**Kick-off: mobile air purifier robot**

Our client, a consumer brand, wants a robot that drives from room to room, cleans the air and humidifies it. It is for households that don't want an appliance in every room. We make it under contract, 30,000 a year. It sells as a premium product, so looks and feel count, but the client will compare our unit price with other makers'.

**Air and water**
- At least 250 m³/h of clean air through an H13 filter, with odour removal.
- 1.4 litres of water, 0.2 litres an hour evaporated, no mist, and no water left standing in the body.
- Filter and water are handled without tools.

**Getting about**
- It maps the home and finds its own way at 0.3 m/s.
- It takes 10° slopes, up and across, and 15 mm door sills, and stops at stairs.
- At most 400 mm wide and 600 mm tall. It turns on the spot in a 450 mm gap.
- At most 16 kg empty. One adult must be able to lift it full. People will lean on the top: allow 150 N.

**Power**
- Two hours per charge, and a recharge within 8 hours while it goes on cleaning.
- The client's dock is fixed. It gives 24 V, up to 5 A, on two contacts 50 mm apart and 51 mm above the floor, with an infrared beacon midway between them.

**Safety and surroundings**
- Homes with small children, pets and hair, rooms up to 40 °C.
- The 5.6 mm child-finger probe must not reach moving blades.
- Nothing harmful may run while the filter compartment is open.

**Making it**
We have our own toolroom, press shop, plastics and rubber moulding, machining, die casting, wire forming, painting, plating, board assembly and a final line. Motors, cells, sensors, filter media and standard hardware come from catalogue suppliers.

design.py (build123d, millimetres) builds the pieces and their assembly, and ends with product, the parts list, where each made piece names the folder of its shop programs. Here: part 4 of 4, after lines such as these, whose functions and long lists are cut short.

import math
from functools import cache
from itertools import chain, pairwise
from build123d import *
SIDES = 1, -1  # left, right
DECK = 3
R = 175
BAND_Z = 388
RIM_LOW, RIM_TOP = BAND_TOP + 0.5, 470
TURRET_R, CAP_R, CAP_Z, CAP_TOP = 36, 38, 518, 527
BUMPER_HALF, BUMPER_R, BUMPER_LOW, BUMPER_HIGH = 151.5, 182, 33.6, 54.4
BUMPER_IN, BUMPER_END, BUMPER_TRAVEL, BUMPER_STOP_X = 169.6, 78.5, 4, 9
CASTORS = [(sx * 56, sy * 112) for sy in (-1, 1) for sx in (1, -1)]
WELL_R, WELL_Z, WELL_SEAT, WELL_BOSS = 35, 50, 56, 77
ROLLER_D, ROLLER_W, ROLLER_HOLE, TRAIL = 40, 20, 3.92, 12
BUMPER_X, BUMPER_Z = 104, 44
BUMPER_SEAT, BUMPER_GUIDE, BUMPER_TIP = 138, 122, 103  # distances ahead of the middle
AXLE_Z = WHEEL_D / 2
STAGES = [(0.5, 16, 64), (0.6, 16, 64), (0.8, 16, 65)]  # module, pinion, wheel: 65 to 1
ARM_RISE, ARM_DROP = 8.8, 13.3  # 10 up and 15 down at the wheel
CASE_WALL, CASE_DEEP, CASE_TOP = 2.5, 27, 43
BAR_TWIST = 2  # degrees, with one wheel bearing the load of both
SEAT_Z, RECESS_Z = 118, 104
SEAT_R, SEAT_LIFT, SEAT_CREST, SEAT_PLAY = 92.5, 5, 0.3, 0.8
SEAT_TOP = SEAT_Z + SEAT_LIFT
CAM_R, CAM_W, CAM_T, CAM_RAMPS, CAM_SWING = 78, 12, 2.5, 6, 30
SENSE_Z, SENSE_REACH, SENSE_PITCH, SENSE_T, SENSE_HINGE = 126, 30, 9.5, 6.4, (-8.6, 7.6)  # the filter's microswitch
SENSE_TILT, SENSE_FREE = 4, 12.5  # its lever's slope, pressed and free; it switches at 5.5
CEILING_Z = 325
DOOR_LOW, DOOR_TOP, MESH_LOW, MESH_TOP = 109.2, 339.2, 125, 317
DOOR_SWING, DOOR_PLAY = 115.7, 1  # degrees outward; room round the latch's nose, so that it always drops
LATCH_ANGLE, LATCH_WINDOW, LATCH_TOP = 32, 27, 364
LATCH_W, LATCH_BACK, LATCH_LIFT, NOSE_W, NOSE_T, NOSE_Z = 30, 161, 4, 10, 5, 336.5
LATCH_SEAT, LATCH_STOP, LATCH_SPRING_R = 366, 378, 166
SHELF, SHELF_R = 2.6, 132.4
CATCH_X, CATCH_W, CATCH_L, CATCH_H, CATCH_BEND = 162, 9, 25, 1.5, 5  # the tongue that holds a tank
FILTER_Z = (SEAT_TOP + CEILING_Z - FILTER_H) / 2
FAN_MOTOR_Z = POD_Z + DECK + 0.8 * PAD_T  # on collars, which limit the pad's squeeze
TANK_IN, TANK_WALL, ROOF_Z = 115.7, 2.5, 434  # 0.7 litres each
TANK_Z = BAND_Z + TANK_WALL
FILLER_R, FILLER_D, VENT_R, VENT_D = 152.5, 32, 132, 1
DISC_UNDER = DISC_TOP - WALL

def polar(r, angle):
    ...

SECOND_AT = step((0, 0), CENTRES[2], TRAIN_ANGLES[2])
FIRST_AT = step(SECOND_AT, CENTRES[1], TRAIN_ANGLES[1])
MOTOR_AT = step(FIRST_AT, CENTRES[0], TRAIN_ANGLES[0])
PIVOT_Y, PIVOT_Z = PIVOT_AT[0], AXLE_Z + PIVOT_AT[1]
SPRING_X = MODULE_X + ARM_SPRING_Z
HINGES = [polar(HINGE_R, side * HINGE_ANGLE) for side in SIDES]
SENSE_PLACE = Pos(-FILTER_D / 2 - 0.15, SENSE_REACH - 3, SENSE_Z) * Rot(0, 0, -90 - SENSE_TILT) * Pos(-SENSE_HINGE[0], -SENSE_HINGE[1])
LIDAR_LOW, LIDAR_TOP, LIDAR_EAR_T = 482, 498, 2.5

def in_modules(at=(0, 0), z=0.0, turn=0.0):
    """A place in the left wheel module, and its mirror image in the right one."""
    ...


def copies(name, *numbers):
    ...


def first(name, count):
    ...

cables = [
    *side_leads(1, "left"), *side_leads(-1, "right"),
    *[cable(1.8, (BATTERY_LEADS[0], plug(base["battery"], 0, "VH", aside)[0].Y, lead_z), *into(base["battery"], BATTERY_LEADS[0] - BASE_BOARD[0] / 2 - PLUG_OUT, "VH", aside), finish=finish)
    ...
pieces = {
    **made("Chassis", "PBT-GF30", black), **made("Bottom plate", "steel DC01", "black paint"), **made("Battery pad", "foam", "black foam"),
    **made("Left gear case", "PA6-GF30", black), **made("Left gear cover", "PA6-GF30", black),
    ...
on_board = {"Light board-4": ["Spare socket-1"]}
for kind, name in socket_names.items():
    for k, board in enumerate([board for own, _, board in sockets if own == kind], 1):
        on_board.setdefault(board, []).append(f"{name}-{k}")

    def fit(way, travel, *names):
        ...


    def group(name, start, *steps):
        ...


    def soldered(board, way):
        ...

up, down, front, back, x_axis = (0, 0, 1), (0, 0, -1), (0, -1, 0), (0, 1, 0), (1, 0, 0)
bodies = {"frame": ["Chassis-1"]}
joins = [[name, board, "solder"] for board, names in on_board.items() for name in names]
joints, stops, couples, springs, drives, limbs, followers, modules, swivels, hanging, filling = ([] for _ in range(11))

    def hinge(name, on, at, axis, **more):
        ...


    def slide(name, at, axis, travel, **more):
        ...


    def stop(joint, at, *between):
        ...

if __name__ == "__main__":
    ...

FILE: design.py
    for k, side, name in ((1, 1, "left"), (2, -1, "right")):
        out, inside = (side, 0, 0), (-side, 0, 0)
        case, cover, belt = (f"{name.title()} {piece}-1" for piece in ("gear case", "gear cover", "belt"))
        one = lambda piece: f"{piece}-{k}"
        two = lambda piece: copies(piece, 2 * k - 1, 2 * k)
        cover_screws = copies("Cover screw", *range(4 * k - 3, 4 * k + 1))
        belt_plugs = copies("Belt plug", *range(3 * k - 2, 3 * k + 1))
        inner_rings, outer_rings = two("Bearing inner ring"), two("Bearing outer ring")
        arm, wheel, door, latch, tank, catch = (f"{name} {body}" for body in ("arm", "wheel", "door", "latch", "tank", "catch"))
        train = [wheel, f"{name} second gear", f"{name} first gear", f"{name} rotor"]
        gears = [one(piece) for piece in ("Output gear", "Second gear", "First gear", "Motor pinion")]
        bodies |= {
            arm: [case, cover, *cover_screws, one("Wheel motor"), *two("Motor screw"), one("Encoder spacer"), one("Encoder board"), *on_board[one("Encoder board")], *two("Gear pin"), *outer_rings],
            wheel: [one("Axle"), gears[0], one("Wheel"), one("Tyre"), one("Wheel washer"), one("Spring lock washer"), one("Wheel screw"), *inner_rings],
            train[1]: [gears[1]], train[2]: [gears[2]], train[3]: [one("Wheel motor shaft"), gears[3], one("Encoder magnet")],
            door: [one("Door"), one("Door mesh"), one("Door magnet")], latch: [one("Latch")],
            tank: [one("Tank"), one("Tank base"), one("Tank bung"), one("Wick"), one("Wick mesh")],
        }
        joins += [
            *[[pin, case, "press"] for pin in two("Gear pin")],
            *[[inner, one("Axle"), "press"] for inner in inner_rings], [gears[0], one("Axle"), "press"], [one("Tyre"), one("Wheel"), "overmould"],
            [gears[3], one("Wheel motor shaft"), "press"], [one("Encoder magnet"), one("Wheel motor shaft"), "press"], [one("Encoder board"), one("Wheel motor"), "solder"],
            [one("Door mesh"), one("Door"), "glue"], [one("Door magnet"), one("Door"), "glue"],
            [one("Tank base"), one("Tank"), "weld"], [one("Tank bung"), one("Tank"), "press"], [one("Wick"), one("Tank"), "press"], [one("Wick mesh"), one("Tank"), "press"],
            [one("Charging contact"), "Rear shell-1", "press"], [one("Door buffer"), "Filter deck-1", "press"], ["Torsion bar-1", case, "press"],
            [one("Grommet"), "Fan housing-1", "snap"], [one("Head grommet"), "Outlet rim-1", "snap"], [one("Microphone"), "Top disc-1", "glue"],
            *[[stopper, belt, "press"] for stopper in belt_plugs],
            [one("Filter gasket"), one("Filter cap"), "glue"], *[[one("Filter cap"), layer, "glue"] for layer in ("Pleat pack-1", "Carbon sleeve-1", "Filter liner-1")],
        ]
        joints += [
            hinge(arm, "frame", (SPRING_X, PIVOT_Y, PIVOT_Z), x_axis, range=[-ARM_DROP, ARM_RISE], lifted=True) if side > 0 else
            hinge(arm, "left arm", (-SPRING_X, PIVOT_Y, PIVOT_Z), x_axis, range=[-BAR_TWIST, BAR_TWIST], lifted=True, flexes="Torsion bar-1"),
            *[hinge(body, arm, in_modules(at, CASE_DEEP / 2)[k - 1].position, x_axis) for body, at in zip(train, ((0, 0), SECOND_AT, FIRST_AT, MOTOR_AT))],
            slide(latch, (*polar(LATCH_SPRING_R, side * LATCH_ANGLE), LATCH_SEAT), up, LATCH_LIFT),
            hinge(door, "frame", (*HINGES[k - 1], DOOR_LOW), (0, 0, side), range=[0, DOOR_SWING], after={latch: LATCH_LIFT}, holds_by=[one("Latch"), one("Door")]),
            slide(tank, (side * FILLER_R, 0, TANK_Z), out, 140, comes_out=True, holds_by=[belt, one("Tank base")]),
        ]
        stops += [
            stop("left arm", -ARM_DROP, case, "Chassis-1"), stop("left arm", ARM_RISE, case, "Filter deck-1"), stop(latch, 0, one("Latch"), "Fan deck-1"), stop(latch, LATCH_LIFT, one("Latch"), belt),
            stop(door, DOOR_SWING, one("Door"), "Rear shell-1"), stop(door, 0, one("Door"), "Filter deck-1"), stop(tank, 0, one("Tank"), "Fan housing-1"),
        ]
        tongue = sorted(side * (CATCH_X + way * (CATCH_W / 2 + 0.5)) for way in SIDES)
        limbs.append({"name": catch, "of": belt, "box": [[tongue[0], 1 - CATCH_L, BAND_Z - SHELF - 2], [tongue[1], 5, BAND_Z + CATCH_H + 1]],
                      "at": [side * CATCH_X, -CATCH_L, BAND_Z - SHELF / 2 - 0.5], "axis": [-1, 0, 0], "range": [0, CATCH_BEND]})
        followers.append({"joint": catch, "between": [catch, one("Tank base")], "toward": -1})
        couples += [{"follows": train[n + 1], "drive": train[n], "ratio": -large / small, "between": [gears[n + 1], gears[n]]} for n, (_, small, large) in enumerate(STAGES[::-1])]
        springs += [
            {"copy": one("Arm spring"), "from": ["frame", [side * SPRING_X, 0, SEAT_Z - DECK]], "to": [arm, [side * SPRING_X, 0, AXLE_Z + CASE_TOP]]},
            {"copy": one("Bumper spring"), "from": ["frame", [side * BUMPER_X, -BUMPER_GUIDE, BUMPER_Z]], "to": ["bumper", [side * BUMPER_X, -BUMPER_SEAT, BUMPER_Z]]},
            {"copy": one("Latch spring"), "from": ["frame", [*polar(LATCH_SPRING_R, side * LATCH_ANGLE), BAND_Z - SHELF]], "to": [latch, [*polar(LATCH_SPRING_R, side * LATCH_ANGLE), LATCH_SEAT]]},
        ]
        drives.append({"joint": wheel, "by": [one("Wheel motor"), one("Wheel motor shaft")], "rated": 0.6, "peak": 1.5, "speed": 432, "brake": False})
        modules += [
            soldered(one("Encoder board"), inside),
            group(f"{name} motor", [one("Wheel motor"), one("Wheel motor shaft")], fit(out, 15, gears[3]), fit(inside, 15, one("Encoder spacer")), fit(inside, 15, f"@encoder board-{k}"), fit(inside, 10, one("Encoder magnet"))),
            group(f"{name} axle", [one("Axle")], fit(out, 45, gears[0]), fit(inside, 15, inner_rings[0], outer_rings[0]), fit(out, 35, inner_rings[1], outer_rings[1])),
            group(f"{name} tyre", [one("Wheel")], fit(out, 30, one("Tyre"))),
            group(f"{name} module", [case], fit(inside, 20, f"@{name} motor"), fit(out, 35, *two("Motor screw")), fit(out, 30, *two("Gear pin")),
                  fit(out, 30, gears[2]), fit(out, 30, gears[1]), fit(out, 35, f"@{name} axle"), fit(out, 45, cover), fit(out, 15, *cover_screws),
                  fit(out, 30, f"@{name} tyre"), fit(out, 10, one("Wheel washer")), fit(out, 10, one("Spring lock washer")), fit(out, 15, one("Wheel screw"))),
        ]
        hanging += [
            group(f"{name} door leaf", [one("Door")], fit(out, 120, one("Door mesh")), fit(down, 10, one("Door magnet"))),
            fit(out, 140, f"@{name} door leaf"), fit(up, 380, one("Hinge rod")), fit(up, 140, one("Latch")), fit(up, 110, one("Latch spring")),
            {"put": [belt], "path": [[0, 0, 45], [side * 140, 0, 0]]}, fit(up, 135, *copies("Belt screw", *range(3 * k - 2, 3 * k + 1))), fit(up, 95, *belt_plugs),
        ]
        filling += [
            group(f"{name} water tank", [one("Tank")], fit(down, 10, one("Tank base")), fit(up, 70, one("Wick")), fit(up, 30, one("Wick mesh")), fit(up, 35, one("Tank bung"))),
            fit(out, 140, f"@{name} water tank"),
        ]

    for k, (x, y) in enumerate(CASTORS, 1):
        fork, stem, clip, roller, pin = (f"{piece}-{k}" for piece in ("Castor fork", "Castor stem", "Castor clip", "Castor roller", "Roller pin"))
        inner_rings, outer_rings = (copies(f"Bearing {race} ring", 2 * k + 3, 2 * k + 4) for race in ("inner", "outer"))
        bodies |= {f"castor {k}": [fork, stem, clip, pin, *inner_rings], f"roller {k}": [roller]}
        joins += [[stem, fork, "press"], [pin, fork, "press"], [clip, stem, "snap"], *[[inner, stem, "press"] for inner in inner_rings], [outer_rings[1], "Chassis-1", "press"]]
        joints += [hinge(f"castor {k}", "frame", (x, y, WELL_SEAT), up), hinge(f"roller {k}", f"castor {k}", (x, y + TRAIL, ROLLER_D / 2), x_axis)]
        swivels += [
            group(f"swivel {k}", [fork], fit(down, 80, stem), fit(up, 35, inner_rings[0], outer_rings[0]), fit(down, 45, roller), fit(x_axis, 35, pin)),
            fit(up, 30, inner_rings[1], outer_rings[1]), fit(down, 85, f"@swivel {k}"), fit(front, 14, clip),
        ]

    bodies["left arm"].append("Torsion bar-1")
    bodies |= {
        "bumper": ["Bumper-1"], "fan": ["Fan shaft-1", "Impeller-1", "Impeller shroud-1", "Fan washer-1", "Fan nut-1"], "lidar": ["Lidar rotor-1"],
        "filter cam": ["Filter cam-1"], "filter lever": ["Filter switch lever-1"],
        "filter seat": ["Filter seat-1", "UV module-1", "Blind grommet-1", *first("Deck sensor screw", 2), *first("Seat washer", 3), *first("Seat screw", 3)],
        "filter": [*first("Filter cap", 2), *first("Filter gasket", 2), "Pleat pack-1", "Carbon sleeve-1", "Filter liner-1"],
    }
    joins += [
        ["Impeller shroud-1", "Impeller-1", "weld"], ["Camera bezel-1", "Front shell-1", "glue"], ["Rocker switch-1", "Rear shell-1", "snap"],
        ["Turret cap-1", "Turret window-1", "snap"], ["Level sensor-1", "Fan housing-1", "glue"], ["Battery pad-1", "Battery-1", "glue"],
        ["Blind grommet-1", "Filter seat-1", "snap"], ["Sensor gasket-1", "Air sensor-1", "glue"],
    ]
    door_open = {"left latch": LATCH_LIFT, "left door": DOOR_SWING}
    joints += [
        slide("bumper", (0, -BUMPER_GUIDE, BUMPER_Z), back, BUMPER_TRAVEL), hinge("fan", "frame", (0, 0, FAN_MOTOR_Z), up), hinge("lidar", "frame", (0, 0, LIDAR_TOP), up),
        hinge("filter cam", "frame", (0, 0, RECESS_Z), down, range=[0, CAM_SWING], after=door_open, holds_by=["Filter cam-1", "Filter seat-1"]),
        slide("filter seat", (0, 0, SEAT_TOP), up, 0, range=[-SEAT_LIFT, SEAT_PLAY]),
        slide("filter", (0, 0, FILTER_Z), x_axis, 300, on="filter seat", comes_out=True, after={**door_open, "filter cam": CAM_SWING}, holds_by=["Filter gasket-1", "Filter seat-1"]),
        hinge("filter lever", "frame", (SENSE_PLACE * Pos(SENSE_HINGE)).position, up, range=[0, SENSE_FREE - SENSE_TILT]),
    ]
    followers += [{"joint": "filter seat", "between": ["Filter seat-1", "Filter cam-1"], "toward": -1}, {"joint": "filter lever", "between": ["Filter switch lever-1", "Filter cap-1"], "toward": 1}]
    stops += [
        stop("bumper", 0, "Bumper-1", "Front shell-1"), stop("bumper", BUMPER_TRAVEL, "Bumper-1", "Chassis-1"), stop("filter", 0, "Filter cap-1", "Filter deck-1"),
        *[stop("filter cam", angle, "Filter cam-1", "Filter deck-1") for angle in (0, CAM_SWING)],
    ]
    drives += [
        {"joint": "fan", "by": ["Fan motor-1", "Fan shaft-1"], "rated": 0.15, "peak": 0.3, "speed": 13200, "brake": False},
        {"joint": "lidar", "by": ["Lidar base-1", "Lidar rotor-1"], "rated": 0.003, "peak": 0.006, "speed": 2160, "brake": False},
    ]

    order = [
        {"put": ["Chassis-1"]}, *modules,
        group("drive", ["Torsion bar-1"], fit(x_axis, 20, "@left module"), fit((-1, 0, 0), 20, "@right module")), fit(up, 110, "@drive"),
        fit(x_axis, 95, "Pivot rod-1"), fit((-1, 0, 0), 95, "Pivot rod-2"), fit(up, 90, *first("Keeper screw", 2)), *swivels,
        fit(up, 80, *first("Slotted switch", 4)), fit(up, 80, *first("Switch screw", 8)), fit(up, 85, *first("Cliff sensor", 8)), fit(up, 85, *first("Cliff screw", 8)),
        group("sprung bumper", ["Bumper-1"], fit(back, 70, *first("Bumper spring", 2))), fit(front, 110, "@sprung bumper"),
        fit(up, 50, "Battery connector-1"), fit(up, 35, *first("Connector screw", 2)),
        soldered("Base board-1", up), fit(up, 30, "@base board-1"), fit(up, 30, *first("Board screw", 4)),
        group("padded battery", ["Battery-1"], fit(up, 10, "Battery pad-1")), fit(down, 70, "@padded battery"), fit(down, 25, "Bottom plate-1"), fit(down, 35, *first("Plate screw", 8)),
        fit(up, 25, *first("Arm spring", 2)),
        group("seat", ["Filter seat-1"], fit(up, 30, "Blind grommet-1"), fit(up, 30, "UV module-1"), fit(up, 35, *first("Deck sensor screw", 2))),
        group("cage", ["Filter deck-1"], fit(up, 30, *first("Door buffer", 2)), fit(up, 30, *first("Reed sensor", 2)), fit(up, 35, *copies("Deck sensor screw", 3, 4, 5, 6)),
              fit(up, 35, "Filter cam-1"), fit(up, 40, "@seat"), fit(down, 20, *first("Seat washer", 3)), fit(down, 25, *first("Seat screw", 3)),
              fit(up, 20, "Filter switch-1", "Filter switch lever-1"), fit(up, 25, *first("Filter switch screw", 2)), fit(up, 35, *first("Post", 4)), fit(down, 25, *first("Post screw", 8))),
        fit(up, 40, "@cage"), fit(up, 260, *first("Deck screw", 2)),
        fit(up, 30, "Fan deck-1"), fit(up, 20, *copies("Post screw", *range(9, 17))),
        group("fan wheel", ["Impeller-1"], fit(down, 25, "Impeller shroud-1")),
        group("blower", ["Fan housing-1"], fit(front, 20, "Grommet-1"), fit(back, 20, "Grommet-2"), fit(up, 50, "Level sensor-1"), fit(up, 50, "Motor pad-1"),
              fit(up, 95, "Fan motor-1", "Fan shaft-1"), fit(down, 70, *first("Fan screw", 4)), fit(down, 60, "@fan wheel"), fit(down, 40, "Fan washer-1"), fit(down, 40, "Fan nut-1")),
        fit(up, 20, "@blower"), fit(up, 115, *first("Housing screw", 4)),
        group("front", ["Front shell-1"], fit(front, 15, "Camera bezel-1"), fit(back, 180, "Camera-1", "Depth module-1"), fit(back, 180, *first("Camera screw", 4))),
        fit(front, 185, "@front"), fit(up, 125, *copies("Shell screw", 5, 6)), fit(down, 95, *copies("Shell screw", 1, 2)),
        group("air sensor", ["Air sensor-1"], fit(back, 10, "Sensor gasket-1")),
        group("rear", ["Rear shell-1"], fit(back, 30, "Rocker switch-1", *first("Charging contact", 2)), fit(front, 180, "Dock receiver-1", "@air sensor", *first("Speaker", 2)),
              fit(front, 180, *first("Rear sensor screw", 3), *first("Speaker screw", 8))),
        fit(back, 185, "@rear"), fit(up, 125, *copies("Shell screw", 7, 8)), fit(down, 95, *copies("Shell screw", 3, 4)),
        group("cartridge", ["Filter cap-1"], fit(up, 15, "Filter liner-1"), fit(up, 200, "Carbon sleeve-1"), fit(up, 200, "Pleat pack-1"), fit(up, 15, "Filter cap-2"), fit(down, 10, "Filter gasket-1"), fit(up, 10, "Filter gasket-2")),
        fit(x_axis, 300, "@cartridge"), *hanging,
        fit(up, 45, "Outlet rim-1"), fit(up, 65, *first("Rim screw", 4)), fit(up, 55, *first("Head grommet", 2)),  # the plugs pass the bare holes, and the slit grommets then close round their leads
        soldered("Head board-1", up), fit(up, 40, "@head board-1", "Vision computer-1"), fit(up, 45, *copies("Board screw", *range(5, 13))),
        *[soldered(board, up) for board in first("Light board", 4)], fit(up, 35, *copies("@light board", 1, 2, 3, 4)), fit(up, 40, *first("Light screw", 8)), fit(up, 40, "Light ring-1"),
        group("top", ["Top disc-1"], fit(down, 30, *first("Microphone", 2)), fit(down, 55, "Lidar base-1", "Lidar rotor-1"), fit(down, 25, *first("Lidar screw", 4))),
        fit(up, 30, "@top"), fit(up, 25, "Turret window-1"), fit(up, 40, *first("Head screw", 4)), fit(up, 10, "Turret cap-1"), *filling,
    ]

    product = {
        "name": "Mobile air purifier robot",
        "yearly": 30000,
        "pieces": pieces, "bodies": bodies, "joins": joins, "joints": joints, "stops": stops, "couples": couples, "springs": springs, "limbs": limbs, "followers": followers, "drives": drives,
        "rolls": {"along": [0, -1, 0], "wheels": [["left wheel", "Tyre-1"], ["right wheel", "Tyre-2"], *[[f"roller {k}", f"Castor roller-{k}"] for k in (1, 2, 3, 4)]]},
        "tools": [{"on": "Fan housing-1", "at": [0, 0, (TANK_Z + ROOF_Z) / 2], "payload_kg": 1.4}],
        "cables": cables, "order": order,
        "show": [
            {"light": True, "seconds": 0.5},
            {"move": {"roll": 400, "lidar": 1440}, "seconds": 2},
            {"move": {"fan": 2160, "lidar": 2160}, "seconds": 1.5, "steady": True},
            {"move": {"left latch": LATCH_LIFT}, "seconds": 0.3},
            {"move": {"left door": DOOR_SWING}, "seconds": 0.8},
            {"move": {"filter cam": CAM_SWING}, "seconds": 0.4},
            {"move": {"filter": 200, "left tank": 90}, "seconds": 1},
        ],
        "spec": {
            "size": [2 * R, R + BUMPER_R, CAP_TOP], "volts": 14.4, "watts": 70, "run_hours": 2,
            "grams": 14000,
            "flows": [{"of": "air", "bar": 0.003, "in": [0, 0, CEILING_Z], "out": [0, -160, (RIM_TOP + DISC_UNDER) / 2], "bore": 5}],  # from the clean side of the filter
        },
    }
